We sell lamps to homes and small hotels, and customers keep asking for a reading light they can aim without it looking like office equipment. We need a brass table lamp with a cloth shade on a pivoting arm, for a desk or bedside table.

1. Volume is 10,000 a year. It sells in the middle of the market, so cost matters, but it must feel like solid metal.
2. The arm should swing through at least 70 degrees and the shade through at least 90, by hand and without tools. Neither may drop while it is being adjusted.
3. Once set, the arm must hold 2 N m at its pivot. Setting it may take no more than 1 N m from the fingers.
4. With the stem held in one hand, 20 N at the arm's end, against the end of its travel, must do no damage.
5. It must stand on a 6 degree slope in every setting.
6. The foot may be 190 mm across at most, and the lamp 4 kg at most with cord and bulb.
7. With the arm about 20 degrees above level and the shade aimed down, it must fit within 700 mm high, 650 long and 250 wide.
8. It takes one E27 bulb, up to 60 W and 60 mm across, with at least 40 mm of air between bulb and shade.
9. It runs on 220 to 240 V, indoors in dry rooms, from a two-pin plug without earth. It needs a switch and must reach a socket 1.5 m away. The cord must withstand a 60 N pull.
10. No cord may show between the foot and the bulb.
11. The look is aged brass with turned detail, and one glass-clear feature in the stand.
12. The maker is a metal lamp shop. It has no shade-making machines, so work on the shade is handwork.

---

**What the arm weighs on everything else**

The hanging load comes first, because it sizes both the joint and the foot. Shade, holder and bulb come to about 0.32 kg. With the arm level and the shade swung out, their centre is about 0.34 m from the main pivot: 3.1 N x 0.34 m = 1.1 N m. The arm and the shade's joint add about 0.4. I want a handle behind the pivot anyway, and a solid steel tail of about 0.29 kg, centred 0.1 m back, returns 0.28. That leaves about 1.2 N m.

Could the tail balance the arm completely, so that no lock is needed? It would have to weigh 1.5 N m / (9.81 x 0.1 m) = 1.5 kg, carried 470 mm above the table. I keep the small tail and hold the arm by friction.

For the foot, the lamp without ballast weighs about 2.1 kg, so 1.2 N m moves its centre of mass 58 mm from the stem, about 310 mm up. Even a foot of the full 190 mm, bearing 12 mm inside its rim as this one does, would then tip at atan(25/310), under 5 degrees. A 1.2 kg iron casting low down brings the offset to 37 mm. The casting bears out to 72 mm radius and the centre of mass is about 205 mm up, so the lamp tips at atan(35/205), nearly 10 degrees. The foot can stay at 168 mm.

The casting is sand cast, drilled, tapped and painted. A drawn 0.8 mm steel cover hides it, so the iron needs no fine finish. The cover's rim hangs 2.5 mm off the table, and the lamp stands on felt glued to card.

**A stem clamped round one tube**

The cord must run inside, so a 10 mm tube with a 7 mm bore and M10x1 threads is the spine. It screws into the iron. A nut on the cover jams it there, so that the stem cannot turn. A flared neck, a brass collar and the clear baluster slide on above, and a brass cap screwed on the tube clamps them with an estimated 700 N.

The clear piece could be glass. At this size it would weigh about twice as much as acrylic, high on the stand, and clamping it would risk chips. I choose acrylic. Its belly is 62 mm across, too thick to mould cleanly, so it is turned from cast rod and polished. Silicone cushions, 1 mm thick, spread the clamp over its ends.

The neck is spun from 1.2 mm steel. Collar and cap are turned from free-cutting brass, because their coves and seats suit a lathe.

The upright above is 13 mm steel tube. Pushing 20 N at the arm's end, 257 mm from the pivot, gives 5.1 N m, and the weight makes it 6.3. The weakest section is the thread relief, 8.7 mm outside and 7 inside, with a section modulus of 37.5 mm3. That means 168 MPa, so I use S355, which yields at twice that. The arm is the same steel, 10 mm outside, bent in two sweeps.

**A joint that cannot let go**

The obvious joint is two drums and a wing screw. But M5 advances only 0.2 mm in a quarter turn, which is enough to release a rigid clamp, and the arm falls. Turning the arm can also unwind the screw. A hollow pivot with the cord through its middle is another option, but an M10 thread has about twice the friction radius and so needs about twice the finger torque.

I use two facing zinc cups, 33 mm across. The moving one turns on a spigot of the fixed one. An M5 screw runs through the spigot, and three disc springs in series sit under its head. They press a cap against the back of the moving cup. The cap is keyed to the spigot by flats, so beyond a few degrees of play nothing that touches the screw turns with the arm.

Tight, the springs lie flat at 840 N. A PET ring works at 14 mm mean radius and a second one, under the cap, at 10.75 mm. With dry friction of 0.2, that is 840 x 0.2 x 0.02475 m = 4.2 N m. Greased, the key needs about 0.75 N m.

A second nut, locked on the screw in a hexagonal pocket, seats once the key has been eased, and keeps some drag even with the key removed. The cap's flats leave up to 4 degrees of backlash, in which only the front ring holds. If its friction is only 0.15, the arm needs 1.2 / (0.15 x 0.014 m) = 570 N on the springs. A gap of 0.5 mm under the nut would leave about 400 N, and the eased arm could sag through the backlash. So the arm's nut has a gap of 0.2 mm, a quarter turn of the key, and leaves about 670 N. That gives 1.4 N m from the front ring alone and about 3.3 from both rings at 0.2.

The shade needs only 0.3 N m at its own joint. Its nut has the 0.5 mm gap, or 225 degrees, and about 2 N m of drag, so that it is easier to aim.

The cord passes round the spigot. A lug on the moving cup runs in a walled groove on the other side, too narrow for the cord, and sets the end stops. Both joints use the same fixed body, cap and key. At 20,000 of each a year, die casting pays. It asks for draft and for slides at the necks. The castings are tumbled and brass plated.

**A shade made by hand**

The arm's swing sets the shade's height. On this cone, a shade 183 mm high and left at its drawn angle to the arm would meet the baluster with its rim after about 64 degrees of arm travel. At 135 mm, the rim is still 8 mm clear at 70 degrees. The bulb then ends 13 mm inside the mouth instead of 61, so more of it shows.

A full wire cage would throw shadows on the cloth. Instead, three spokes carry only the top hoop, and a 0.5 mm polycarbonate liner carries the bottom one. Liner and trims are cut as flat sectors, then rolled, lapped and glued. The cloth has 36 knife pleats running to the cone's tip, 10 mm apart at the top and 16 at the mouth. Bias tape binds the raw edges round the hoops, and cloth trims cover the tape. The top is open to let warm air out.

**Bought parts and order of work**

I buy the E27 holder with its shade ring, the nipple, the corded plug, switch, cord bush, disc springs and fasteners. With no earth, the cord keeps its sheath right into the plastic holder, and heat sleeves cover the cores from there.

The nut goes on the centre tube from its foot, since the tube's middle has no thread. Lock washer, washer, cover, iron and tube bush follow. The stem stacks up from the top, then come the upright and the first swivel body. Arm, tail and second body are joined separately with thread locker and set screws. The cord is drawn through while both swivels are open, and the swivels are closed round it. Each pivot screw is turned against its seated drag nut until the springs lie flat, then back by the nut's gap before the thread locker sets. The holder's cap goes on unwired, so that the cord is not twisted. Its body is then wired with both joints at their upper stops, where the cord's way is longest. Cord bush and pad follow, then shade and bulb.

**Against the brief**

The model that follows doesn't have the longer arm named below, and its release waits for the buyer's answers on the shade's travel and on two-handed setting.

- Volume and price: casting, spinning and turning suit 10,000 a year; the handmade shade, about 40 each working day, has still to be timed. Not costed, which must come before release. The hand-folded, hand-rolled shade is the cost I worry about most. Keys and tail, which the hand moves, are solid metal; a sample has to confirm the feel.
- Travel: the shade has 105 degrees with the arm 20 degrees above level, met there. With the arm at its lower stop, the stem blocks much of the inward swing and leaves only about 34. Missed there. Only a much longer arm would cure it, with a heavier foot, both still to be worked out, so this is a question to the buyer: are 34 degrees of shade travel enough with the arm right down? The arm has 80 between stops with the shade swung out. With the shade left at its drawn angle to the arm, it has about 71 before the rim meets the baluster, met.
- No drop while adjusting: the eased arm has about 3.3 N m against 1.2, and 1.4 within the backlash even at a friction of 0.15. The shade has about 2 N m, or 0.8 within the backlash, against 0.3. Met on paper; friction to be tested. The price is a stiff arm: raising it takes 3.3 + 1.2 = 4.5 N m, about 18 N at its end. The other hand must hold the stem meanwhile, or the foot lifts: about its far edge, 18 N x 0.33 m = 5.9 N m stands against 32 N x 0.11 m = 3.5 N m from the lamp's weight. That stays open: closer flats on the cap, not in the model yet, would allow a looser nut, but hardly one loose enough for one hand, so the buyer is asked whether setting may take two hands.
- Hold and finger effort: 4.2 N m, or 2.35 from the front ring alone within the backlash, for 0.75 N m on the key. Met on paper at a friction of 0.2, which is to be tested. At 0.15 the front ring alone holds only 1.76 of the 2 N m, a miss that those closer flats would have to cure.
- 20 N at the stop: the steel tubes pass. Even the S235 centre tube sees only about 210 MPa at its top thread, from 7 N m on 39 mm3 and the clamp. The zinc lug and necks are to be tested.
- Slope: nearly 10 degrees, met.
- Foot and mass: 168 mm and about 3.4 kg, met.
- Size as set: 625 x 554 x 196 mm without the cord, switch and plug, met. Fully raised with the shade aimed out, it reaches about 740 mm.
- Bulb: 48 mm of air, met. Temperatures at 60 W are to be tested.
- Supply: the switch and two-pin plug are fitted, and 2.8 m of cord leaves about 1.8 m outside, met. Insulation is to be tested on each lamp. The 60 N pull rests on the bought bush and is to be tested. The bush is listed for a 5.4 x 3.4 cord and must first be matched to the plug's.
- Hidden cord: met. The flattest passage, in the swivel necks, is about 8 x 4.9 mm for the plug's 5.8 x 3.6 cord.
- Look: turned detail and clear baluster, met. The aged tone isn't: the finish is plain brass, and its ageing is still to be specified. The metal in view is brass or brass plated, apart from the nickel-plated tube inside the clear baluster, the blackened springs behind each joint and the white frame inside the shade.

design.py (build123d, millimetres) builds the pieces and their assembly, and ends with product, the parts list, where each made piece names the folder of its shop programs. Its other words: bodies: what moves as one, the first standing still; joins: how the copies of a body hold; joints: a tree, each at 0 in the pose drawn; after: joints that move first; holds_by: the pair that keeps a setting, or hand, or load; stops: copies that meet at the end of a range; cables: drawn only; order: each copy with the way it comes from, and how far; show: about six seconds of the product at work; comes_out: pulls right out; in_place: wound, tied or threaded where it sits; yearly: how many are made in a year; spec: the ratings, loads, sizes and flows of such a product. Part 1 of 2:

FILE: design.py
import math

from build123d import *


# Outlines are lists of corners: (radius, height), or (radius, height, fillet).
THREAD, PITCH, BORE = 10, 1, 7  # M10x1 lamp thread and the wireway in the tubes
TUBE_HOLE = 10.5  # clearance for the lamp thread
ENGAGE = 10.5  # depth of a tube or stud in each neck

# Base
PAD_D, PAD_T, BOARD_T = 164, 1.5, 1.5  # felt on a board, inside the cover's rim
COVER_T, COVER_R, SKIRT_R, TIER_Z, BASE_H, FLARE_T = 0.8, 76, 84, 28, 69, 1.2
SKIRT_Z = 2.5  # the rim stays off the table when the casting comes out 1 mm low
FLARE = [(0, BASE_H), (17, BASE_H, 4), (24.5, 41, 24), (58, 35, 3.6), (58, TIER_Z)]
COVER = [(0, TIER_Z), (66, TIER_Z, 20), (COVER_R, 26, 4), (COVER_R, 10.5, 3), (SKIRT_R, 6.5, 3), (SKIRT_R, SKIRT_Z)]
WEIGHT_TOP, WEB_Z, BOSS_Z, FOOT_Z = TIER_Z - COVER_T, 21.5, 17, PAD_T + BOARD_T
WEIGHT_R = 73.8  # at its parting, clear of the cover by more than a sand casting strays
WEIGHT = [(0, WEIGHT_TOP), (62, WEIGHT_TOP, 10), (73.2, 23.8, 2), (WEIGHT_R, WEB_Z), (73.2, FOOT_Z, 1), (63.5, FOOT_Z, 1),
          (62.5, WEB_Z, 4), (15, WEB_Z, 4), (11, BOSS_Z, 2), (0, BOSS_Z)]  # its boss is tapped for the centre tube
NOTCH_W, NOTCH_R = 18, 50  # the notch takes the cord bush
CORD_Z, CORD_D, CORE_D = 17.5, 3.6, 2.2  # the cord leaves at the back
LAY_ANGLE, SWITCH_R, PLUG_R = 50, 145, 108  # switch and plug lie behind the base

# Stem
SEAT_D, SEAT_H, CUSHION_D, CUSHION_T = 30.6, 2, 30, 1  # seats of the baluster
COLLAR_H, BALUSTER_H, CAP_H = 24, 158, 27
COLLAR = [(0, 0), (13.5, 0, 1), (13.5, 4.5, 1), (12, 6.2, 1), (12, 13.5, 6), (18.3, 20, 1.5), (18.3, COLLAR_H, 2),
          (0, COLLAR_H)]
BALUSTER = [(0, 0), (15, 0, 0.5), (15, 1.5, 0.5), (30.5, 12, 27), (31.5, 42, 55), (12, 90, 110), (16.5, 136, 2),
            (25, 148, 13), (15, BALUSTER_H - 1.5, 0.5), (15, BALUSTER_H, 0.5), (0, BALUSTER_H)]
BALUSTER_BORE = 12  # reamed and polished clear
CAP = [(0, 0), (18.5, 0, 2), (18.5, 6, 2.5), (11.5, 13, 7), (11.5, 20.5, 1.5), (14, 22.5, 1.2), (14, CAP_H, 2), (0, CAP_H)]
TUBE_PROUD, TUBE_L, TUBE_THREADS = 4, 249, (28, 15)  # centre tube: set so far out of the weight's boss; threads at foot and top
TUBE_Z = BOSS_Z - TUBE_PROUD
UPRIGHT_D, UPRIGHT_L = 13, 164
RELIEF_D, RELIEF_W = 8.7, 1.5  # thread relief
BALUSTER_Z = BASE_H + COLLAR_H - SEAT_H + CUSHION_T
CAP_Z = BALUSTER_Z + BALUSTER_H + CUSHION_T - SEAT_H

# Swivels: z is the pivot axis and points away from the key, the necks lie along x, and the cups meet at z = 0.
# Stops, necks and tubes are sized for 8 N m.
DRUM_R, DRUM_W, NECK_L, NECK_END = 16.5, 10, 33, 8.5  # two cups, with a hairline seam so that they can turn
NECK_Z = 2.5  # each neck stands so far toward its own cup, whose wall closes all round the wireway
FLOOR_Z, WALL_R, RIM_Z, DRAFT = 7, 12, 0.15, 1
PLAY, CLEAR = 0.5, 0.8  # in the fits of the castings; and between faces that the clamp must not close
RING_D, RING_BORE, RING_T = 31, 25, 1  # friction ring between the cups, set back from their inside
FACING_D, FACING_BORE, FACING_SUNK = 25, 18, 0.7  # friction ring under the cap
DRUM = [(0, 0), (DRUM_R, 0), (DRUM_R, NECK_Z), (DRUM_R - 0.2, DRUM_W, 1.5), (0, DRUM_W)]
FACE_Z = 13.5
FACE = [(0, DRUM_W), (13, DRUM_W), (12.9, 12.5, 1.8), (8, 12.5, 0.3), (7.9, FACE_Z, 0.4), (0, FACE_Z)]  # steps on the body's front
ROOM = [(0, FLOOR_Z), (WALL_R - 0.2, FLOOR_Z, 0.5), (WALL_R, RING_T / 2, 0.5), ((RING_D + PLAY) / 2, RING_T / 2),
        ((RING_D + PLAY) / 2, RIM_Z), (DRUM_R + PLAY, RIM_Z), (DRUM_R + PLAY + 0.25, -DRUM_W), (0, -DRUM_W)]
NECK = [(0, 14), (7, 14), (7, 25, 5), (10.5, 28.5, 1), (10.5, 31, 1), (NECK_END, 31.8, 0.5), (NECK_END, NECK_L), (0, NECK_L)]
WAY_D, WAY_END, BLIND_END, ROOF_Z = 8.9, 9, 13, 1.6  # cored wireway, 8 x 4.9 under a roof that keeps the cord off ring and other cup
BEAD_R, BEAD_X, BEAD_Y = 1.8, 11.3, 5.6  # the cord turns out of the wireway round this bead
TAP_DEPTH, DRILL_DEPTH = ENGAGE + 1.5 * PITCH, ENGAGE + 3 * PITCH
SET_X, SET_D, SET_PITCH, SET_L = 29.5, 3, 0.5, 5  # set screws, snugged to 0.2 N m, lock the tubes from behind
SPIGOT_D, SPIGOT_FLATS, FLATS_PLAY = 10, 8, 0.2  # the cap slides on the flats, both as cast and plated
# The drum's stop lug runs in a walled groove of the body, which is narrower than the cord and lies on the spigot's other side.
GROOVE_R, GROOVE_W, GROOVE_WALL, GROOVE_ENDS = 10.2, 3.3, 1.4, (182, 314)
LUG_W, LUG_ROOT, LUG_Z = 2.6, 4, -3
SCREW_HOLE, SCREW_PIN = 5.5, 5.2  # the pivot screw slides in the spigot: drilled, and cored
DRAG_GAPS = (0.2, 0.5)  # the arm's and the shade's drag nut stand so far off their seats while the keys are tight; seated, they keep 670 and 400 N
POCKET_AF, POCKET_H = 8.3, 3.7  # for the drag nut, under the key's washer
LID_Z, LID_T, LID_SEAT, LID_H = DRUM_W - FACING_SUNK + RING_T, 3, 4.7, 6.8  # swivel cap, at the back
LID = [(0, 0), (13, 0), (12.9, LID_T, 1.8), (8.2, LID_T, 0.5), (8, LID_H, 0.8), (0, LID_H)]
SPIGOT_Z = LID_Z + LID_T - PLAY  # its tip
KEY_H, WING_T = 13.5, 2.5
KEY = [(0, 0), (5, 0), (4.5, KEY_H, 2.5), (0, KEY_H)]
WING = [(0, 4), (8, 4, 6), (17.5, 10, 4), (17, 17, 2.5), (9, 14, 6), (4, 10.5), (0, 10.5)]
SCREW_CORE, KEY_TAP, KEY_DRILL, KEY_TURNS = 3.8, 9.8, 11, 11
PIVOT_Z = CAP_Z + CAP_H + UPRIGHT_L + NECK_L

# Arm and tail
ARM_STRAIGHTS, ARM_BENDS = (22.5, 58, 40), ((125, 38), (53, -128))  # lengths; radius and angle
TAIL_L = 123
TAIL = [(0, 0), (7.5, 0), (7.5, 2, 1), (5.3, 4.5, 2), (5.3, 11, 2.5), (11, 13.5, 1.2), (11, 16.3, 1.2), (5.2, 22, 4),
        (4.8, 31, 25), (12, 45.5, 1.5), (12, 48, 1), (10.4, 50, 1), (14, 63, 40), (13.8, 73.5, 1), (12.3, 75.3, 0.5),
        (13.8, 76.8, 1), (13.6, 79.5, 1), (12, 81.3, 0.5), (13.3, 82.6, 1), (12.8, 85.5, 1), (11.2, 87.2, 0.5),
        (12.2, 88.4, 1), (9.6, 98, 40), (6, 107, 0.5), (7.2, 108.5, 1), (7, 111.5, 1), (5.1, 113.5, 0.5), (5.7, 114.7, 1),
        (5.2, 117.5, 1), (4, 118.8, 0.5), (3.4, TAIL_L, 2.5), (0, TAIL_L)]

# Head: z runs from the swivel toward the shade's mouth
CUP_T, CUP_R, CUP_H = 0.6, 23.3, 34  # the skirt over the holder's cap
CUP = [(0, 0), (11, 0, 3), (19, 6, 13), (19, 17, 3), (CUP_R, 22, 3), (CUP_R, CUP_H)]
CUP_HOLE = 4  # lets a hex key reach the holder's set screw
SHADE_Z, SHADE_H, SHADE_TOP, SHADE_BOTTOM = 59, 135, 58, 93.4  # below the pivot, height (the rim must clear the baluster), and radii inside the liner
LINER_T, CLOTH_T = 0.5, 0.2
LAP = [(-5, 0), (-4, 0), (0, 1), (4, 1), (8, 1)]  # a rolled strip's end climbs over its start: angles, and layers
LAP_GLUE, LINER_INSET, SEAM_ANGLE = 0.4, 5, 68  # hot-melt glue line; the liner's lap lies inside and stops short of the hoops
PLEATS, PLEAT_RISE, PLEAT_UNDER = 36, 0.035, 0.4  # knife pleats; rise: of the radius; under: what is folded back, of the pitch
FOLD_R, FOLD_LOSS = 0.2, 0.55  # inside radius of a fold, and the height that it takes off a crest
TRIM_T, TRIM_W = 0.6, 11  # a band of the cover's cloth, its raw edges folded under; drawn as one thickness
TAPE_T, TAPE_TUCK = 0.3, 1.5  # binding under each trim, turned in round the hoop and so far past its middle
HOOP_D, SPOKE_D, SPOKES = 3, 3, 3  # each hoop is closed by a butt weld
SPOKE_START, SPOKE_FLAT, SPOKE_BEND = 24.5, 10, 6
FITTER_D, FITTER_HOLE, FITTER_T = 62, 41, 2  # for the M40x2.5 skirt of an E27 holder

ARM_ANGLE, SHADE_ANGLE, KEY_ANGLES = 22, 20, (58, -45)
LIFT, TILT = (-60, 20), (-45, 60)  # the lift's stops come just before the necks meet
ARM_TURN, SHADE_TURN = 90 + ARM_ANGLE, 180 - ARM_ANGLE + SHADE_ANGLE  # of each drum on its body

# Bought parts
WASHER_D, WASHER_T, NUT_AF, NUT_T = 20, 2, 16, 5
KEY_WASHER_D, KEY_WASHER_BORE, KEY_WASHER_T = 15, 5.3, 1  # ISO 7093
DRAG_NUT_AF, DRAG_NUT_T = 8, 2.5
DISC_SPRING_OD, DISC_SPRING_ID, DISC_SPRING_T = 12.5, 6.2, 0.7  # 1 high when free; 840 N pressed flat, as here
DISC_SPRINGS = 3  # stacked in series: 0.9 of travel
SCREW_D, SCREW_PITCH, SCREW_L, SCREW_HEAD, SCREW_K, SCREW_SOCKET = 5, 0.8, 40, 9.5, 2.75, 3  # ISO 7380
TUBE_BUSH_D, TUBE_BUSH_BORE, TUBE_BUSH_T = 14, 6.5, 2  # guards the cord at the centre tube's foot
SLEEVE_D, SLEEVE_BORE = 3.2, 2.5  # heat sleeves on the cores, from the end of the sheath to the terminals
SHEATH_END, CORE_X, TERMINAL_X, TERMINAL_Z, HOLDER_SET_Z = 11, 1.9, 7, 24, 4  # in the holder's cap
SPRING_WASHER_OD = 18.1  # outer diameter, greatest
SPRING_WASHER_S = 2.2  # thickness, pressed flat
SPRING_WASHER_B = 3.5  # width of the section
LAMP_NIPPLE_L = 30  # length
LAMP_NIPPLE_D = 10  # thread diameter
LAMP_HOLDER_H = 60  # height
LAMP_HOLDER_D = 44  # widest diameter, of the cap
LAMP_HOLDER_CAP_H = 28  # entry's face to the cap's rim, where a shade seats
LAMP_HOLDER_SKIRT = 40  # skirt's outside thread, for the shade ring
LAMP_HOLDER_SHELL = 26.3
LAMP_HOLDER_DEEP = 30  # mouth to the middle contact
LAMP_HOLDER_ENTRY = 10  # entry thread diameter
LAMP_HOLDER_ENTRY_H = 10  # entry thread depth
SHADE_RING_D = 57  # outside diameter
SHADE_RING_H = 9  # height
SHADE_RING_THREAD = 40  # inside thread diameter
SHADE_RING_FLANGE = 3  # flange thickness
E27_PITCH = 3.63
LAMP_BULB_D = 60  # largest diameter
LAMP_BULB_L = 108  # length over all
LAMP_BULB_SCREW = 26.3  # cap's thread, outside
LAMP_BULB_CAPL = 23  # contact to the housing's lower end
LAMP_BULB_NECK = 29  # housing's diameter at the cap
LAMP_BULB_SEAM = 62  # contact to the seam between housing and globe
LAMP_BULB_WIDE = 78  # contact to the globe's widest place
STRAIN_RELIEF_BUSH_HOLE = 10  # panel hole, diameter
STRAIN_RELIEF_BUSH_FLATS = 9  # panel hole, across its two flats
STRAIN_RELIEF_BUSH_PANEL = 1  # sold for panels of 0.8 to 2; its barb is drawn close behind the cover
STRAIN_RELIEF_BUSH_HEAD = 13  # head, largest width
STRAIN_RELIEF_BUSH_HEAD_T = 5.6  # head stands out from the panel
STRAIN_RELIEF_BUSH_LENGTH = 14  # length in all
STRAIN_RELIEF_BUSH_CORD_W = 5.4  # cord width
STRAIN_RELIEF_BUSH_CORD_H = 3.4  # cord height; equal to the width if round
CORD_SWITCH_L = 62  # length along the cord
CORD_SWITCH_W = 24  # width at the middle
CORD_SWITCH_H = 17.5  # shell height
CORD_SWITCH_END_W = 12  # width at the ends
CORD_SWITCH_END_H = 11  # height at the ends
CORD_SWITCH_ROCKER_L = 16  # rocker length
CORD_SWITCH_ROCKER_W = 9  # rocker width
CORD_SWITCH_TILT = 8  # rocker tilt each way
CORD_SWITCH_CORD_W = 5.8  # cord entry, across
CORD_SWITCH_CORD_H = 3.6  # cord entry, high
CORD_SWITCH_ENTRY = 9  # depth of the entry to the cord clamp
PLUG_EURO_W = 35.3  # width of the body
PLUG_EURO_H = 13.7  # thickness of the body
PLUG_EURO_FLAT = 26.1  # width of its flat sides
PLUG_EURO_PIN = 4  # pin diameter
PLUG_EURO_PIN_L = 19  # pin length
PLUG_EURO_BARE = 9  # bare length at the pin's tip
PLUG_EURO_APART = 18.6  # pins at the face, centre to centre
PLUG_EURO_TIPS = 17.5  # pins at their tips, centre to centre
PLUG_EURO_BODY = 34  # length of the body behind its face
PLUG_EURO_SLEEVE = 18  # length of the bend relief
PLUG_EURO_CORD = [5.8, 3.6]  # cord width and thickness
PLUG_EURO_SHOWN = 5  # length of cord drawn with the plug

ON = (Align.CENTER, Align.CENTER, Align.MIN)
SHADE_SLOPE = (SHADE_BOTTOM - SHADE_TOP) / SHADE_H
SLANT = math.hypot(1, SHADE_SLOPE)
HOOP_Z = HOOP_D / 2
KEY_Z = FACE_Z + KEY_WASHER_T
HEAD_Z = LID_Z + LID_SEAT + DISC_SPRINGS * DISC_SPRING_T
HOLDER_Z = NECK_L + CUP_T + WASHER_T + SPRING_WASHER_S + NUT_T
FITTER_Z = HOLDER_Z + LAMP_HOLDER_CAP_H - SHADE_Z


def line(corners):
    """An open line through the corners, with their fillets."""
    with BuildLine() as path:
        FilletPolyline(*[c[:2] for c in corners], radius=[c[2] if len(c) > 2 else 0 for c in corners[1:-1]])
    return path.wire()


def outline(corners):
    """The face inside the corners."""
    with BuildSketch() as sketch:
        Polygon(*[c[:2] for c in corners], align=None)
        for x, y, radius in (c for c in corners if len(c) > 2):
            fillet(sketch.vertices().sort_by_distance((x, y, 0))[0], radius)
    return sketch.sketch


def turned(corners):
    with BuildPart() as part:
        with BuildSketch(Plane.XZ):
            add(outline(corners))
        revolve(axis=Axis.Z)
    return part.part


def skin(corners, thickness, side):
    """A sheet of one thickness on one side of a line, revolved."""
    with BuildPart() as part:
        with BuildSketch(Plane.XZ):
            with BuildLine():
                offset(line(corners), thickness, side=side)
            make_face()
        revolve(axis=Axis.Z)
    return part.part


def ring(outside, bore, thickness):
    with BuildPart() as part:
        Cylinder(outside / 2, thickness, align=ON)
        Hole(bore / 2)
    return part.part


def make_pad():
    with BuildPart() as pad:
        Cylinder(PAD_D / 2, PAD_T, align=ON)
    return pad.part


def make_pad_board():
    with BuildPart() as board:
        Cylinder(PAD_D / 2, BOARD_T, align=ON)
    return board.part


def weight_casting():
    with BuildPart() as weight:
        add(turned(WEIGHT))
        with BuildSketch(Plane.XY.offset(WEB_Z)):
            with Locations((NOTCH_R, 0)):
                RectangleRounded(COVER_R, NOTCH_W, 5, align=(Align.MIN, Align.CENTER))
        extrude(amount=WEB_Z, both=True, taper=-2, mode=Mode.SUBTRACT)
    return weight.part


def make_weight():
    with BuildPart() as weight:
        add(weight_casting())
        Hole(THREAD / 2)
    return weight.part


def make_base_cover():
    with BuildPart() as cover:
        add(skin(COVER, COVER_T, Side.RIGHT))
        Hole(TUBE_HOLE / 2)
        with BuildSketch(Plane.YZ.offset(COVER_R)):  # for the strain relief bushing
            with Locations((0, CORD_Z)):
                Circle(STRAIN_RELIEF_BUSH_HOLE / 2)
                Rectangle(STRAIN_RELIEF_BUSH_HOLE, STRAIN_RELIEF_BUSH_FLATS, mode=Mode.INTERSECT)
        extrude(amount=2, both=True, mode=Mode.SUBTRACT)
    return cover.part


def make_base_neck():
    with BuildPart() as neck:
        add(skin(FLARE, FLARE_T, Side.RIGHT))
        Hole(TUBE_HOLE / 2)
    return neck.part


def make_lower_collar():
    with BuildPart() as collar:
        add(turned(COLLAR))
        with Locations((0, 0, COLLAR_H)):
            CounterBoreHole(TUBE_HOLE / 2, SEAT_D / 2, SEAT_H)
    return collar.part


def make_cushion():
    return ring(CUSHION_D, TUBE_HOLE, CUSHION_T)


def make_baluster():
    with BuildPart() as baluster:
        add(turned(BALUSTER))
        Hole(BALUSTER_BORE / 2)
    return baluster.part


def make_upper_cap():
    with BuildPart() as cap:
        add(turned(CAP))
        with Locations(-Plane.XY):
            CounterBoreHole(THREAD / 2, SEAT_D / 2, SEAT_H)
    return cap.part


def make_centre_tube():
    return ring(THREAD, BORE, TUBE_L)


def stud():
    """A threaded end with its relief, below a shoulder at z = 0."""
    r, root = THREAD / 2, RELIEF_D / 2
    return [(0, 0), (root, 0), (root, -RELIEF_W), (r, -RELIEF_W), (r, r - root - ENGAGE), (root, -ENGAGE), (0, -ENGAGE)]


def make_upright():
    with BuildPart() as upright:
        Cylinder(UPRIGHT_D / 2, UPRIGHT_L / 2, align=ON)
        add(turned(stud()))
        with Locations(-Plane.XY.offset(-ENGAGE)):
            CounterSinkHole(BORE / 2, BORE / 2 + 0.3, counter_sink_angle=90)
        mirror(about=Plane.XY.offset(UPRIGHT_L / 2))
    return upright.part


def flipped(corners, side):
    return [(c[0], side * c[1], *c[2:]) for c in corners]


def room(side):
    """The inside of a swivel cup, and the space in which the other cup turns."""
    with BuildPart() as space:
        add(turned(flipped(ROOM, side)))
        with BuildSketch(Plane.XY.offset(side * ROOF_Z)):
            with Locations((BEAD_X, -side * BEAD_Y)):
                Circle(BEAD_R)
        extrude(amount=side * FLOOR_Z, taper=-DRAFT, mode=Mode.SUBTRACT)
    return space.part


def wireway(side, end=WAY_END):
    """The cored bore of a neck; past the tube's thread it lies within its own cup."""
    start = NECK_L - DRILL_DEPTH
    with BuildPart() as way:
        with BuildSketch(Plane.YZ.offset(NECK_L)):
            with Locations((0, side * NECK_Z)):
                Circle(WAY_D / 2)
        extrude(amount=end - NECK_L, taper=DRAFT)
        with BuildSketch(Plane.XZ):
            add(outline(flipped([(0, -DRUM_W), (start, -DRUM_W), (start, ROOF_Z - 0.1), (0, ROOF_Z + 0.25)], side)))
        extrude(amount=WAY_D, both=True, mode=Mode.SUBTRACT)
    return way.part


def wireways(side, necks):
    """A second neck takes the tail's stud, and is blind."""
    return [wireway(side), Rot(Z=180) * wireway(side, BLIND_END)][:necks]


def swivel_cup(side, necks):
    """A cup on one side of z = 0, whose necks reach over the other cup."""
    with BuildPart() as cup:
        add(turned(flipped(DRUM, side)))
        with Locations((0, 0, side * NECK_Z)), PolarLocations(0, necks):
            add(turned(NECK), rotation=(0, 90, 0))
        add([*wireways(side, necks), room(side)], mode=Mode.SUBTRACT)
    return cup.part


def tapped(casting, side, necks):
    r = (THREAD - PITCH) / 2
    hole = turned([(0, 0), (THREAD / 2, 0), (THREAD / 2, -TAP_DEPTH), (r, -TAP_DEPTH), (r, -DRILL_DEPTH), (0, -DRILL_DEPTH - 0.6 * r)])
    with BuildPart() as part:
        add(casting)
        with Locations((0, 0, side * NECK_Z)):
            with PolarLocations(NECK_L, necks):
                add(hole, rotation=(0, 90, 0), mode=Mode.SUBTRACT)
            with Locations((SET_X, 0, 0)):
                Cylinder(SET_D / 2, DRUM_R, align=ON, mode=Mode.SUBTRACT)
    return part.part


def arc_slot(start, end, width):
    """A round-ended slot along the stop's groove."""
    with BuildSketch() as slot:
        with BuildLine(mode=Mode.PRIVATE) as arc:
            CenterArc((0, 0), GROOVE_R, start, end - start)
        SlotArc(arc.wire(), width)
    return slot.sketch

def screw_way():
    """The drag nut's pocket and the pivot screw's hole, cored from the body's front."""
    with BuildPart() as way:
        with BuildSketch(Plane.XY.offset(POCKET_H - FACE_Z)):
            RegularPolygon(POCKET_AF / 2, 6, major_radius=False)
        extrude(amount=-POCKET_H, taper=-DRAFT)
        with BuildSketch(Plane.XY.offset(POCKET_H - FACE_Z)):
            Circle(SCREW_PIN / 2)
        extrude(amount=SPIGOT_Z + FACE_Z - POCKET_H, taper=DRAFT)
    return way.part


def body_casting():
    with BuildPart() as body:
        add([swivel_cup(-1, 1), turned(flipped(FACE, -1))])
        with BuildSketch(Plane.XY.offset(SPIGOT_Z)):  # spigot
            Circle(SPIGOT_D / 2)
        extrude(amount=-SPIGOT_Z - FLOOR_Z, taper=-DRAFT)
        with Locations((0, 0, LID_Z - CLEAR)), GridLocations(SPIGOT_FLATS + 2, 0, 2, 1):  # flats that key the cap
            Box(2, SPIGOT_D, DRUM_W, align=ON, mode=Mode.SUBTRACT)
        for width, taper, mode in ((GROOVE_W + 2 * GROOVE_WALL, -DRAFT, Mode.ADD), (GROOVE_W, DRAFT, Mode.SUBTRACT)):
            with BuildSketch(Plane.XY.offset(-RING_T / 2 - CLEAR)):  # the stop's groove and its wall
                add(arc_slot(*GROOVE_ENDS, width))
            extrude(amount=RING_T / 2 + CLEAR - FLOOR_Z, taper=taper, mode=mode)
        add(screw_way(), mode=Mode.SUBTRACT)
    return body.part

def drum_casting(necks, turn, travel):
    slack = math.degrees((GROOVE_W - LUG_W) / 2 / GROOVE_R)
    lug = [end + hand * slack - turn - stop for end, stop, hand in zip(GROOVE_ENDS, travel, (-1, 1))]
    with BuildPart() as drum:
        add(swivel_cup(1, necks))
        with Locations((0, 0, DRUM_W)):
            CounterBoreHole((SPIGOT_D + PLAY) / 2, (FACING_D + PLAY) / 2, FACING_SUNK)
        for z, width in ((RING_T / 2 + CLEAR, LUG_ROOT), (LUG_Z, LUG_W)):  # the stop lug, on a root that joins floor and wall
            with BuildSketch(Plane.XY.offset(z)):
                add(arc_slot(*lug, width))
            extrude(amount=FLOOR_Z - z, taper=-DRAFT)
    return drum.part


def arm_drum_casting():
    return drum_casting(2, ARM_TURN, LIFT)


def shade_drum_casting():
    return drum_casting(1, SHADE_TURN, TILT)


def make_swivel_body():
    with BuildPart() as body:
        add(tapped(body_casting(), -1, 1))
        Hole(SCREW_HOLE / 2)
    return body.part


def make_arm_drum():
    return tapped(arm_drum_casting(), 1, 2)


def make_shade_drum():
    return tapped(shade_drum_casting(), 1, 1)


def make_friction_ring():
    return ring(RING_D, RING_BORE, RING_T)


def make_cap_facing():
    return ring(FACING_D, FACING_BORE, RING_T)


def make_swivel_cap():
    with BuildPart() as cap:
        add(turned(LID))
        with Locations((0, 0, LID_H)):  # guides the disc springs
            CounterBoreHole(SCREW_HOLE / 2, DISC_SPRING_OD / 2 + 0.2, LID_H - LID_SEAT)
        with BuildSketch():  # fits the spigot's flats
            Circle((SPIGOT_D + PLAY) / 2)
            Rectangle(SPIGOT_FLATS + FLATS_PLAY, 2 * SPIGOT_D, mode=Mode.INTERSECT)
        extrude(amount=LID_T, mode=Mode.SUBTRACT)
    return cap.part


def key_blank():
    with BuildPart() as key:
        with BuildSketch(Plane.XZ):
            add(outline(WING))
            mirror(about=Plane.YZ)
        extrude(amount=WING_T / 2, both=True)
        fillet(key.edges().filter_by(Plane.XZ), 0.7)
        add(turned(KEY))
    return key.part


def make_wing_key():
    r = (SCREW_D - SCREW_PITCH) / 2
    with BuildPart() as key:
        add(key_blank())
        Cylinder(SCREW_D / 2, KEY_TAP, align=ON, mode=Mode.SUBTRACT)
        add(turned([(0, 0), (r, 0), (r, KEY_DRILL), (0, KEY_DRILL + 0.6 * r)]), mode=Mode.SUBTRACT)
    return key.part


def arm_path():
    """The arm's centre line, from inside the arm drum's neck to inside the head swivel's."""
    with BuildLine() as path:
        last = PolarLine((NECK_L - ENGAGE, 0), ARM_STRAIGHTS[0], 0)
        for (radius, angle), length in zip(ARM_BENDS, ARM_STRAIGHTS[1:]):
            bend = JernArc(last @ 1, last % 1, radius, angle)
            last = PolarLine(bend @ 1, length, direction=bend % 1)
    return path.wire()


def make_arm():
    with BuildPart() as arm:
        with BuildSketch(Plane.YZ.offset(NECK_L - ENGAGE)):
            Circle(THREAD / 2)
            Circle(BORE / 2, mode=Mode.SUBTRACT)
        sweep(path=arm_path())
    return arm.part


def make_tail():
    with BuildPart() as tail:
        add(turned(TAIL))
        add(turned(stud()))
    return tail.part


def make_holder_cup():
    with BuildPart() as cup:
        add(skin(CUP, CUP_T, Side.LEFT))
        Hole(TUBE_HOLE / 2)
        with Locations(Plane.YZ), Locations((0, HOLDER_Z + HOLDER_SET_Z - NECK_L)):
            Cylinder(CUP_HOLE / 2, CUP_R, align=ON, mode=Mode.SUBTRACT)
    return cup.part


def liner_r(z):
    return SHADE_TOP + SHADE_SLOPE * z


def valley_r(z):
    """Middle of the cloth, where it lies on the liner."""
    return liner_r(z) + LINER_T * SLANT + CLOTH_T / 2


def crest_r(z):
    """Outside of the pleats."""
    return valley_r(z) * (1 + PLEAT_RISE) - FOLD_LOSS


def trim_r(z):
    return crest_r(z) + TAPE_T


def hoop_r(z):
    return liner_r(z) - HOOP_D / 2 * SLANT


def hoop(z):
    with BuildPart() as wire:
        with Locations((0, 0, z)):
            Torus(hoop_r(z), HOOP_D / 2)
    return wire.part


def make_top_hoop():
    return hoop(HOOP_Z)


def make_bottom_hoop():
    return hoop(SHADE_H - HOOP_Z)


def make_fitter_ring():
    return ring(FITTER_D, FITTER_HOLE, FITTER_T)


def spoke_corners():
    """Flat on the fitter ring, then up to the top hoop."""
    z = FITTER_Z - SPOKE_D / 2
    knee, aim = Vector(SPOKE_START + SPOKE_FLAT, z), Vector(hoop_r(HOOP_Z), HOOP_Z)
    end = aim - (aim - knee).normalized() * HOOP_D / 2
    return [(SPOKE_START, z), (knee.X, knee.Y, SPOKE_BEND), (end.X, end.Y)]


def make_spoke():
    path = Plane.XZ * line(spoke_corners())
    with BuildPart() as spoke:
        with BuildSketch(Plane(path @ 0, z_dir=path % 0)):
            Circle(SPOKE_D / 2)
        sweep(path=path)
    return spoke.part


def lap_share(radius, thickness, start, side):
    """How much of its radius a rolled strip gains or loses at its lap."""
    return side * (thickness * SLANT + LAP_GLUE) / radius(start)


def rolled(radius, thickness, start, end, side, inset=0):
    """A flat sector, rolled into a cone on radius(z) and glued with a lap on its outside (1) or inside (-1)."""
    def section(low, high, share):
        with BuildSketch() as strip:
            with Locations((radius((low + high) / 2) * share + thickness * SLANT / 2, (low + high) / 2)):
                Rectangle(thickness, (high - low) * SLANT, rotation=-math.degrees(math.atan(SHADE_SLOPE * share)))
        return strip.sketch

    with BuildPart() as cone:
        with BuildSketch(Plane.XZ):
            add(section(start, end, 1))
        revolve(axis=Axis.Z, revolution_arc=360 + LAP[0][0])
        for angle, layer in LAP:
            with BuildSketch(Plane.XZ.rotated((0, 0, angle))):
                add(section(start + inset, end - inset, 1 + layer * lap_share(radius, thickness, start, side)))
        loft(ruled=True)
    return cone.part


LINER = (liner_r, LINER_T, 0, SHADE_H, -1, LINER_INSET)
TOP_TRIM = (trim_r, TRIM_T, -TAPE_T, TRIM_W, 1)
BOTTOM_TRIM = (trim_r, TRIM_T, SHADE_H - TRIM_W, SHADE_H + TAPE_T, 1)


def make_liner():
    return rolled(*LINER)


def make_top_trim():
    return rolled(*TOP_TRIM)


def make_bottom_trim():
    return rolled(*BOTTOM_TRIM)


def pleat_points(z):
    """The cloth's folds at that height: forward to a crest, back under it to a valley. The last pleat is glued over the first."""
    folds = [(k + part, rise) for k in range(PLEATS) for part, rise in ((0, 1), (1 + PLEAT_UNDER, 1 + PLEAT_RISE))]
    folds.append((PLEATS + PLEAT_UNDER / 4, 1 + PLEAT_RISE / 4))
    return [Vector(valley_r(z) * rise, 0).rotate(Axis.Z, 360 * k / PLEATS) for k, rise in folds]


def pleat_line(z):
    with BuildLine() as cloth:
        FilletPolyline(*pleat_points(z), radius=(FOLD_R + CLOTH_T / 2) * SLANT)
    return cloth.wire()


def make_pleated_cover():
    with BuildPart() as cover:
        for z in (0, SHADE_H):
            with BuildSketch(Plane.XY.offset(z)):
                with BuildLine():
                    offset(pleat_line(z), CLOTH_T / 2, kind=Kind.INTERSECTION)
                make_face()
        loft(ruled=True)
    return cover.part


def binding(rim, way):
    """Bias tape on the pleats, turned in over the rim and round its hoop; way: from the rim toward the shade's middle."""
    edge, lip, tuck = rim + way * TRIM_W, rim - way * TAPE_T, rim + way * (HOOP_Z + TAPE_TUCK)
    inside = hoop_r(rim + way * HOOP_Z) - HOOP_D / 2
    return turned([(crest_r(edge), edge), (crest_r(rim), rim), (inside, rim, HOOP_D / 2), (inside, tuck), (inside - TAPE_T, tuck),
                   (inside - TAPE_T, lip, HOOP_D / 2 + TAPE_T), (trim_r(lip), lip), (trim_r(edge), edge)])  # without its lap


def make_top_binding():
    with BuildPart() as tape:
        add(binding(0, 1))
        with PolarLocations(hoop_r(HOOP_Z), SPOKES):  # snipped at the spokes
            Box(2 * HOOP_D, SPOKE_D + PLAY, 2 * HOOP_D, align=(Align.MAX, Align.CENTER, Align.MIN), mode=Mode.SUBTRACT)
    return tape.part


def make_bottom_binding():
    return binding(SHADE_H, -1)


def make_washer():
    return ring(WASHER_D, TUBE_HOLE, WASHER_T)


def make_key_washer():
    return ring(KEY_WASHER_D, KEY_WASHER_BORE, KEY_WASHER_T)


def make_disc_spring():
    return ring(DISC_SPRING_OD, DISC_SPRING_ID, DISC_SPRING_T)


def nut(thread, flats, thickness):
    with BuildPart() as part:
        with BuildSketch():
            RegularPolygon(flats / 2, 6, major_radius=False)
        extrude(amount=thickness)
        Hole(thread / 2)
    return part.part


def make_lamp_nut():
    return nut(THREAD, NUT_AF, NUT_T)


def make_drag_nut():
    return nut(SCREW_D, DRAG_NUT_AF, DRAG_NUT_T)


def make_set_screw():
    with BuildPart() as screw:
        add(turned([(0, 0), (SET_D / 2, 0), (SET_D / 2, 0.35 - SET_L), (SET_D / 2 - 0.35, -SET_L), (0, -SET_L)]))
        with BuildSketch():
            RegularPolygon(SET_D / 4, 6, major_radius=False)
        extrude(amount=-2, mode=Mode.SUBTRACT)
    return screw.part


def make_tube_bush():
    outside, bore = TUBE_BUSH_D / 2, TUBE_BUSH_BORE / 2
    return turned([(bore, 0, 0.5), (bore, -TUBE_BUSH_T, 1.4), (outside, -TUBE_BUSH_T, 1), (outside, TUBE_PROUD), (THREAD / 2, TUBE_PROUD),
                   (THREAD / 2, 0)])


def make_heat_sleeve():
    return ring(SLEEVE_D, SLEEVE_BORE, math.hypot(TERMINAL_X - CORE_X, TERMINAL_Z - SHEATH_END) - 0.6)


def make_pivot_screw():
    r, tip = SCREW_D / 2, 0.75 * SCREW_PITCH
    with BuildPart() as screw:
        add(turned([(0, -SCREW_L), (r - tip, -SCREW_L), (r, tip - SCREW_L), (r, 0), (SCREW_HEAD / 2, 0), (SCREW_HEAD / 2, 1, 1),
                    (r, SCREW_K, 2), (0, SCREW_K)]))
        with BuildSketch(Plane.XY.offset(SCREW_K)):
            RegularPolygon(SCREW_SOCKET / 2, 6, major_radius=False)
        extrude(amount=-2, mode=Mode.SUBTRACT)
    return screw.part


def make_spring_washer_washer():
    with BuildPart() as washer:
        Cylinder(SPRING_WASHER_OD / 2, SPRING_WASHER_S, align=(Align.CENTER, Align.CENTER, Align.MIN))
        Cylinder(SPRING_WASHER_OD / 2 - SPRING_WASHER_B, 3 * SPRING_WASHER_S, mode=Mode.SUBTRACT)
        with Locations(Location((SPRING_WASHER_OD / 2, 0, SPRING_WASHER_S / 2), (30, 0, 0))):  # the slanting split
            Box(SPRING_WASHER_OD / 2, 0.12 * SPRING_WASHER_B + 0.1, 4 * SPRING_WASHER_S, mode=Mode.SUBTRACT)
    return washer.part


def make_lamp_nipple_tube():
    with BuildPart() as tube:
        Cylinder(LAMP_NIPPLE_D / 2, LAMP_NIPPLE_L, align=(Align.CENTER, Align.CENTER, Align.MIN))
        chamfer(tube.edges().filter_by(GeomType.CIRCLE), 0.5)
        Cylinder(BORE / 2, 2 * LAMP_NIPPLE_L + 2, mode=Mode.SUBTRACT)
    return tube.part


def make_lamp_holder_body():
    floor = LAMP_HOLDER_H - LAMP_HOLDER_DEEP - 1.5
    with BuildPart() as body:
        with BuildSketch(Plane.XZ):
            with BuildLine():
                Polyline((LAMP_HOLDER_D / 2, LAMP_HOLDER_CAP_H - 12), (LAMP_HOLDER_D / 2, LAMP_HOLDER_CAP_H), (LAMP_HOLDER_SKIRT / 2, LAMP_HOLDER_CAP_H), (LAMP_HOLDER_SKIRT / 2, LAMP_HOLDER_H), (0, LAMP_HOLDER_H), (0, 0), (LAMP_HOLDER_ENTRY / 2 + 3, 0), (LAMP_HOLDER_ENTRY / 2 + 3, 7))
                RadiusArc((LAMP_HOLDER_ENTRY / 2 + 3, 7), (LAMP_HOLDER_D / 2, LAMP_HOLDER_CAP_H - 12), -LAMP_HOLDER_D * 0.45)
            make_face()
        revolve(axis=Axis.Z)
        Cylinder(LAMP_HOLDER_ENTRY / 2, LAMP_HOLDER_ENTRY_H, align=(Align.CENTER, Align.CENTER, Align.MIN), mode=Mode.SUBTRACT)
        with Locations((0, 0, floor)):
            Cylinder(LAMP_HOLDER_SHELL / 2 + 0.5, LAMP_HOLDER_H, align=(Align.CENTER, Align.CENTER, Align.MIN), mode=Mode.SUBTRACT)
        with Locations((0, 0, LAMP_HOLDER_H - 8)):  # wider mouth, round the bulb's neck
            Cylinder(LAMP_HOLDER_SKIRT / 2 - 3, 8, align=(Align.CENTER, Align.CENTER, Align.MIN), mode=Mode.SUBTRACT)
        for z in range(int(LAMP_HOLDER_CAP_H) + 4, int(LAMP_HOLDER_H) - 1, 3):  # thread for the shade ring, as grooves
            with Locations((0, 0, z)):
                Torus(LAMP_HOLDER_SKIRT / 2 + 0.2, 0.9, mode=Mode.SUBTRACT)
        with Locations(Location((LAMP_HOLDER_ENTRY / 2 + 2, 0, HOLDER_SET_Z), (0, 90, 0))):
            Cylinder(SET_D / 2, 6, mode=Mode.SUBTRACT)  # set screw's hole
        add(turned([(0, LAMP_HOLDER_ENTRY_H), (8, LAMP_HOLDER_ENTRY_H), (18, 18), (18, TERMINAL_Z + 1), (0, TERMINAL_Z + 1)]), mode=Mode.SUBTRACT)
        add(make_lamp_holder_contacts(), mode=Mode.SUBTRACT)
    return body.part


def make_lamp_holder_contacts():
    floor = LAMP_HOLDER_H - LAMP_HOLDER_DEEP - 1.5
    with BuildPart() as contacts:
        with Locations((0, 0, floor + 4)):
            Cylinder(LAMP_HOLDER_SHELL / 2 + 0.45, LAMP_HOLDER_DEEP - 10.5, align=(Align.CENTER, Align.CENTER, Align.MIN))
            Cylinder(LAMP_HOLDER_SHELL / 2, LAMP_HOLDER_DEEP, align=(Align.CENTER, Align.CENTER, Align.MIN), mode=Mode.SUBTRACT)
        with Locations((0, 0, floor)):
            Cylinder(3.5, 1.5, align=(Align.CENTER, Align.CENTER, Align.MIN))
        with BuildSketch(Plane.XZ):  # strips to the middle contact and the shell
            r = LAMP_HOLDER_SHELL / 2
            with Locations((0, floor)):
                Polygon((-TERMINAL_X, 0), (-3, 0), (-3, 0.4), (-TERMINAL_X, 0.4), align=None)
                Polygon((TERMINAL_X, 0), (r + 0.4, 0), (r + 0.4, 5), (r + 0.1, 5), (r + 0.1, 0.4), (TERMINAL_X, 0.4), align=None)
        extrude(amount=1, both=True)
        with Locations((-TERMINAL_X, 0, TERMINAL_Z), (TERMINAL_X, 0, TERMINAL_Z)):  # terminals
            Cylinder(2, floor + 0.4 - TERMINAL_Z, align=ON)
    return contacts.part


def make_shade_ring_ring():
    with BuildPart() as ring:
        Cylinder(SHADE_RING_D / 2, SHADE_RING_FLANGE, align=(Align.CENTER, Align.CENTER, Align.MIN))
        fillet(ring.edges().sort_by(Axis.Z)[-1], 1)
        Cylinder(SHADE_RING_THREAD / 2 + 2.5, SHADE_RING_H, align=(Align.CENTER, Align.CENTER, Align.MIN))
        with PolarLocations(SHADE_RING_THREAD / 2 + 2.5, 16):  # finger ribs
            Cylinder(0.9, SHADE_RING_H, align=(Align.CENTER, Align.CENTER, Align.MIN))
        Cylinder(SHADE_RING_THREAD / 2, SHADE_RING_H, align=(Align.CENTER, Align.CENTER, Align.MIN), mode=Mode.SUBTRACT)
    return ring.part


def make_lamp_bulb_cap():
    r = LAMP_BULB_SCREW / 2
    with BuildPart() as cap:
        with BuildSketch(Plane.XZ):
            with BuildLine():  # solder contact, sloping insulator, screw shell; solid
                Polyline((0, 0), (0.3 * r, 0), (0.4 * r, 1.2), (0.5 * r, 1.2), (0.8 * r, 4), (r - 0.8, 4.4), (r, 6), (r, LAMP_BULB_CAPL), (0, LAMP_BULB_CAPL), close=True)
            make_face()
        revolve(axis=Axis.Z)
    return cap.part


def lamp_bulb_helper(grow):
    """The globe's outline, drawn in or out by grow, above the seam."""
    with BuildSketch(Plane.XZ) as half:
        with Locations((0, LAMP_BULB_WIDE)):
            Ellipse(LAMP_BULB_D / 2 + grow, LAMP_BULB_L - LAMP_BULB_WIDE + grow)
        with Locations((0, LAMP_BULB_SEAM)):
            Rectangle(LAMP_BULB_D, LAMP_BULB_L, align=(Align.MIN, Align.MIN), mode=Mode.INTERSECT)
    return half.sketch


def make_lamp_bulb_housing():
    k = (LAMP_BULB_WIDE - LAMP_BULB_SEAM) / (LAMP_BULB_L - LAMP_BULB_WIDE)
    rim = LAMP_BULB_D / 2 * math.sqrt(1 - k * k)
    slope = LAMP_BULB_D / 2 * k / (LAMP_BULB_L - LAMP_BULB_WIDE) / math.sqrt(1 - k * k)  # as the globe's at the seam
    with BuildPart() as housing:
        with BuildSketch(Plane.XZ):
            with BuildLine():
                side = Spline((LAMP_BULB_NECK / 2, LAMP_BULB_CAPL + 2), (rim, LAMP_BULB_SEAM), tangents=((0.1, 1), (slope, 1)))
                Polyline(side @ 0, (LAMP_BULB_NECK / 2, LAMP_BULB_CAPL), (0, LAMP_BULB_CAPL), (0, LAMP_BULB_SEAM), side @ 1)
            make_face()
        revolve(axis=Axis.Z)
    return housing.part


def make_lamp_bulb_globe():
    with BuildPart() as globe:
        add(revolve(lamp_bulb_helper(0), axis=Axis.Z, mode=Mode.PRIVATE))
        add(revolve(lamp_bulb_helper(-1.2), axis=Axis.Z, mode=Mode.PRIVATE), mode=Mode.SUBTRACT)
    return globe.part

def make_strain_relief_bush_bushing():
    tail, corner = STRAIN_RELIEF_BUSH_LENGTH - STRAIN_RELIEF_BUSH_HEAD_T, min(STRAIN_RELIEF_BUSH_CORD_W, STRAIN_RELIEF_BUSH_CORD_H) / 2 - 0.01
    with BuildPart() as bushing:
        Cylinder(STRAIN_RELIEF_BUSH_HOLE / 2 - 0.1, STRAIN_RELIEF_BUSH_PANEL + 0.1, align=(Align.CENTER, Align.CENTER, Align.MAX))
        with Locations((0, 0, -tail)):
            Cone(STRAIN_RELIEF_BUSH_HOLE / 2 - 0.9, STRAIN_RELIEF_BUSH_HOLE / 2 + 0.5, tail - STRAIN_RELIEF_BUSH_PANEL - 0.1, align=(Align.CENTER, Align.CENTER, Align.MIN))  # snaps behind the panel
        Box(2 * STRAIN_RELIEF_BUSH_HOLE, STRAIN_RELIEF_BUSH_FLATS - 0.2, 2 * STRAIN_RELIEF_BUSH_LENGTH, mode=Mode.INTERSECT)
        with BuildSketch():
            Circle(STRAIN_RELIEF_BUSH_HEAD / 2)
            Rectangle(STRAIN_RELIEF_BUSH_HEAD, STRAIN_RELIEF_BUSH_FLATS + 2.4, mode=Mode.INTERSECT)
        extrude(amount=STRAIN_RELIEF_BUSH_HEAD_T)
        fillet(bushing.faces().sort_by(Axis.Z)[-1].edges(), 0.8)
        with BuildSketch(Plane.XY.offset(-tail)):
            RectangleRounded(STRAIN_RELIEF_BUSH_CORD_W, STRAIN_RELIEF_BUSH_CORD_H, corner)
        extrude(amount=STRAIN_RELIEF_BUSH_LENGTH, mode=Mode.SUBTRACT)
        for y, z in ((0.5, -tail), (-0.5, -0.35 * tail), (0.5, 0.4 * STRAIN_RELIEF_BUSH_HEAD_T)):
            with BuildSketch(Plane.XY.offset(z)):
                with Locations((0, y)):
                    RectangleRounded(STRAIN_RELIEF_BUSH_CORD_W, STRAIN_RELIEF_BUSH_CORD_H, corner)
            extrude(amount=0.4 * tail, mode=Mode.SUBTRACT)  # what stays between are the ridges that bend and grip the cord
        with Locations((0, 0, -tail)):
            Box(2 * STRAIN_RELIEF_BUSH_HOLE, 0.3, tail, align=(Align.CENTER, Align.CENTER, Align.MIN), mode=Mode.SUBTRACT)  # split between the halves
        with Locations((0, 0, 0)):
            Box(STRAIN_RELIEF_BUSH_HEAD, 0.3, STRAIN_RELIEF_BUSH_HEAD_T, align=(Align.MAX, Align.CENTER, Align.MIN), mode=Mode.SUBTRACT)  # the other side of the head is the hinge
    return bushing.part


def cord_switch_helper():
    """The closed shell, with a cord entry at each end."""
    with BuildPart() as shell:
        with BuildSketch():
            Rectangle(0.5 * CORD_SWITCH_L, CORD_SWITCH_W)
            Rectangle(CORD_SWITCH_L, CORD_SWITCH_END_W)
            make_hull()
            fillet([v for v in vertices() if abs(v.X) < 0.4 * CORD_SWITCH_L], 0.2 * CORD_SWITCH_L)
        extrude(amount=CORD_SWITCH_H)
        with BuildSketch(Plane.XZ):
            with Locations((0, CORD_SWITCH_H / 2)):
                Rectangle(0.6 * CORD_SWITCH_L, CORD_SWITCH_H)
                Rectangle(CORD_SWITCH_L, CORD_SWITCH_END_H)
            make_hull()
        extrude(amount=CORD_SWITCH_W, both=True, mode=Mode.INTERSECT)
        fillet(shell.edges(), 2.5)
        for side in (-1, 1):
            with BuildSketch(Plane((side * CORD_SWITCH_L / 2, 0, CORD_SWITCH_H / 2), (0, 1, 0), (-side, 0, 0))):
                RectangleRounded(CORD_SWITCH_CORD_W, CORD_SWITCH_CORD_H, 0.49 * CORD_SWITCH_CORD_H)
            extrude(amount=CORD_SWITCH_ENTRY, mode=Mode.SUBTRACT)
    return shell.part


def make_cord_switch_base():
    with BuildPart() as base:
        add(cord_switch_helper())
        with Locations((0, 0, CORD_SWITCH_H)):
            Box(2 * CORD_SWITCH_L, 2 * CORD_SWITCH_W, CORD_SWITCH_H, mode=Mode.SUBTRACT)
        with Locations((-0.23 * CORD_SWITCH_L, 0, 0), (0.23 * CORD_SWITCH_L, 0, 0)):  # sunk screws that hold the cover
            Cylinder(2.8, 4, mode=Mode.SUBTRACT)
            Box(4, 0.8, 6, mode=Mode.SUBTRACT)
    return base.part


def make_cord_switch_cover():
    pivot = CORD_SWITCH_H - 0.2 * CORD_SWITCH_ROCKER_L
    with BuildPart() as cover:
        add(cord_switch_helper())
        Box(2 * CORD_SWITCH_L, 2 * CORD_SWITCH_W, CORD_SWITCH_H, mode=Mode.SUBTRACT)
        with Locations((0, 0, CORD_SWITCH_H)):
            Box(CORD_SWITCH_ROCKER_L + 0.5, CORD_SWITCH_ROCKER_W + 0.4, CORD_SWITCH_H - 1, mode=Mode.SUBTRACT)
        with Locations(Location((0, 0, pivot), (90, 0, 0))):
            Cylinder(1.05, CORD_SWITCH_ROCKER_W + 2.4, mode=Mode.SUBTRACT)
    return cover.part


def make_cord_switch_rocker():
    r, pivot = CORD_SWITCH_ROCKER_L / 2, CORD_SWITCH_H - 0.2 * CORD_SWITCH_ROCKER_L
    with BuildPart() as rocker:
        with BuildSketch(Plane.XZ):
            with Locations(Location((0, pivot, 0), (0, 0, CORD_SWITCH_TILT))):
                Circle(r)
                Polygon((-r, -1.5), (r, -1.5), (r, 0.58 * r), (0, 0.46 * r), (-r, 0.58 * r), align=None, mode=Mode.INTERSECT)
        extrude(amount=CORD_SWITCH_ROCKER_W / 2, both=True)
        with Locations(Location((0, 0, pivot), (90, 0, 0))):
            Cylinder(1, CORD_SWITCH_ROCKER_W + 2)
    return rocker.part


def plug_euro_helper(z, width, flat, height):
    with BuildSketch(Plane.XY.offset(z)) as outline:
        w, f, h = width / 2 + 0.4, flat / 2, height / 2  # 0.4: what the rounding takes off
        Polygon((-w, 0), (-f, -h), (f, -h), (w, 0), (f, h), (-f, h), align=None)
        fillet(outline.vertices(), 2)
    return outline.sketch


def make_plug_euro_plug():
    lean = math.degrees(math.atan((PLUG_EURO_APART - PLUG_EURO_TIPS) / 2 / PLUG_EURO_PIN_L))  # the pins lean together, to spring in the socket
    with BuildPart() as plug:
        add(extrude(plug_euro_helper(0, PLUG_EURO_W, PLUG_EURO_FLAT, PLUG_EURO_H), PLUG_EURO_BODY * 0.55))
        add(loft([plug_euro_helper(PLUG_EURO_BODY * 0.55, PLUG_EURO_W, PLUG_EURO_FLAT, PLUG_EURO_H), plug_euro_helper(PLUG_EURO_BODY, 17, 11, 10)]))
        for side in (-1, 1):
            with Locations(Location((side * PLUG_EURO_APART / 2, 0, 0), (0, side * lean, 0))):
                Cylinder(PLUG_EURO_PIN / 2 - 0.12, PLUG_EURO_PIN_L, align=(Align.CENTER, Align.CENTER, Align.MAX))  # insulated up to the bare tip
                with Locations((0, 0, PLUG_EURO_BARE - PLUG_EURO_PIN_L)):
                    Cylinder(PLUG_EURO_PIN / 2, PLUG_EURO_BARE, align=(Align.CENTER, Align.CENTER, Align.MAX))
        fillet(plug.edges().filter_by_position(Axis.Z, -PLUG_EURO_PIN_L - 1, -PLUG_EURO_PIN_L + 0.5), PLUG_EURO_PIN * 0.35)
        with BuildSketch(Plane.XY.offset(PLUG_EURO_BODY)):
            RectangleRounded(PLUG_EURO_CORD[0] + 2, PLUG_EURO_CORD[1] + 2, PLUG_EURO_CORD[1] / 2 + 0.9)
        extrude(amount=PLUG_EURO_SLEEVE)
        for k in range(4):
            with BuildSketch(Plane.XY.offset(PLUG_EURO_BODY + (k + 0.3) * PLUG_EURO_SLEEVE / 4)):
                RectangleRounded(PLUG_EURO_CORD[0] + 4 - 0.3 * k, PLUG_EURO_CORD[1] + 4 - 0.3 * k, PLUG_EURO_CORD[1] / 2 + 1)
            extrude(amount=0.5 * PLUG_EURO_SLEEVE / 4)
        with BuildSketch(Plane.XY.offset(PLUG_EURO_BODY + PLUG_EURO_SLEEVE)):
            RectangleRounded(*PLUG_EURO_CORD, PLUG_EURO_CORD[1] / 2 - 0.02)
        extrude(amount=PLUG_EURO_SHOWN)
    return plug.part


# Places. The z axis of a swivel points to the back.
main = Pos(0, NECK_Z, PIVOT_Z) * Rot(X=-90)
main_body = main * Rot(Z=90)
main_drum = main_body * Rot(Z=ARM_TURN)
arm = main_drum * Pos(Z=NECK_Z)
head_body = arm * Pos(arm_path() @ 1) * Pos(0, ENGAGE - NECK_L, NECK_Z) * Rot(Z=90)
head_drum = head_body * Rot(Z=SHADE_TURN)
head = head_drum * Pos(Z=NECK_Z) * Rot(Y=90) * Rot(Z=-90)
tail = arm * Rot(Y=-90)
swivels = (main_body, head_body)
keys = [Pos(s.position) * Rot(X=90) * Pos(Z=KEY_Z) * Rot(Z=a) for s, a in zip(swivels, KEY_ANGLES)]
cup = head * Pos(Z=NECK_L) * Rot(Z=-90)  # its hole and the holder's set screw face the back
holder = cup * Pos(Z=HOLDER_Z - NECK_L)
bulb = holder * Pos(Z=LAMP_HOLDER_H - LAMP_HOLDER_DEEP)
set_screws = [*[place * Pos(SET_X, 0, side * NECK_Z) for place, side in ((main_body, -1), (main_drum, 1), (head_body, -1), (head_drum, 1))],
              holder * Pos(Z=HOLDER_SET_Z) * Rot(Y=90)]
cores = [(Vector(side * CORE_X, 0, SHEATH_END), Vector(side * TERMINAL_X, 0, TERMINAL_Z)) for side in (-1, 1)]
shade = head * Pos(Z=SHADE_Z) * Rot(Z=SEAM_ANGLE)
back, lay = Rot(Z=90), Rot(Z=LAY_ANGLE)
bush = back * Plane.YZ.offset(COVER_R).location * Pos(Y=CORD_Z)
switch = lay * Pos(X=SWITCH_R) * Rot(Z=-90)
plug = lay * Pos(PLUG_R, PLUG_EURO_PIN_L, PLUG_EURO_H / 2) * Rot(X=90)
stacks = (Pos(Z=TIER_Z), cup * Pos(Z=CUP_T))  # washer, lock washer and nut

if __name__ == "__main__":
    assembly = Compound(children=[
        Location() * make_pad(),  # Pad-1
        Pos(Z=PAD_T) * make_pad_board(),  # Pad board-1
        back * make_weight(),  # Weight-1
        back * make_base_cover(),  # Base cover-1
        Location() * make_base_neck(),  # Base neck-1
        *[place * make_washer() for place in stacks],  # Washer
        *[place * Pos(Z=WASHER_T) * make_spring_washer_washer() for place in stacks],  # Lock washer
        *[place * Pos(Z=WASHER_T + SPRING_WASHER_S) * make_lamp_nut() for place in stacks],  # Lamp nut
        Pos(Z=TUBE_Z) * make_centre_tube(),  # Centre tube-1
        Pos(Z=TUBE_Z) * make_tube_bush(),  # Tube bush-1
        Pos(Z=BASE_H) * make_lower_collar(),  # Lower collar-1
        *[Pos(Z=BALUSTER_Z + z) * make_cushion() for z in (-CUSHION_T, BALUSTER_H)],  # Cushion
        Pos(Z=BALUSTER_Z) * make_baluster(),  # Baluster-1
        Pos(Z=CAP_Z) * make_upper_cap(),  # Upper cap-1
        Pos(Z=CAP_Z + CAP_H) * make_upright(),  # Upright-1
        *[place * make_swivel_body() for place in swivels],  # Swivel body
        *[place * Pos(Z=HEAD_Z) * make_pivot_screw() for place in swivels],  # Pivot screw
        *[place * Pos(Z=-RING_T / 2) * make_friction_ring() for place in swivels],  # Friction ring
        *[place * Pos(Z=LID_Z - RING_T) * make_cap_facing() for place in swivels],  # Cap facing
        *[place * Pos(Z=LID_Z) * make_swivel_cap() for place in swivels],  # Swivel cap
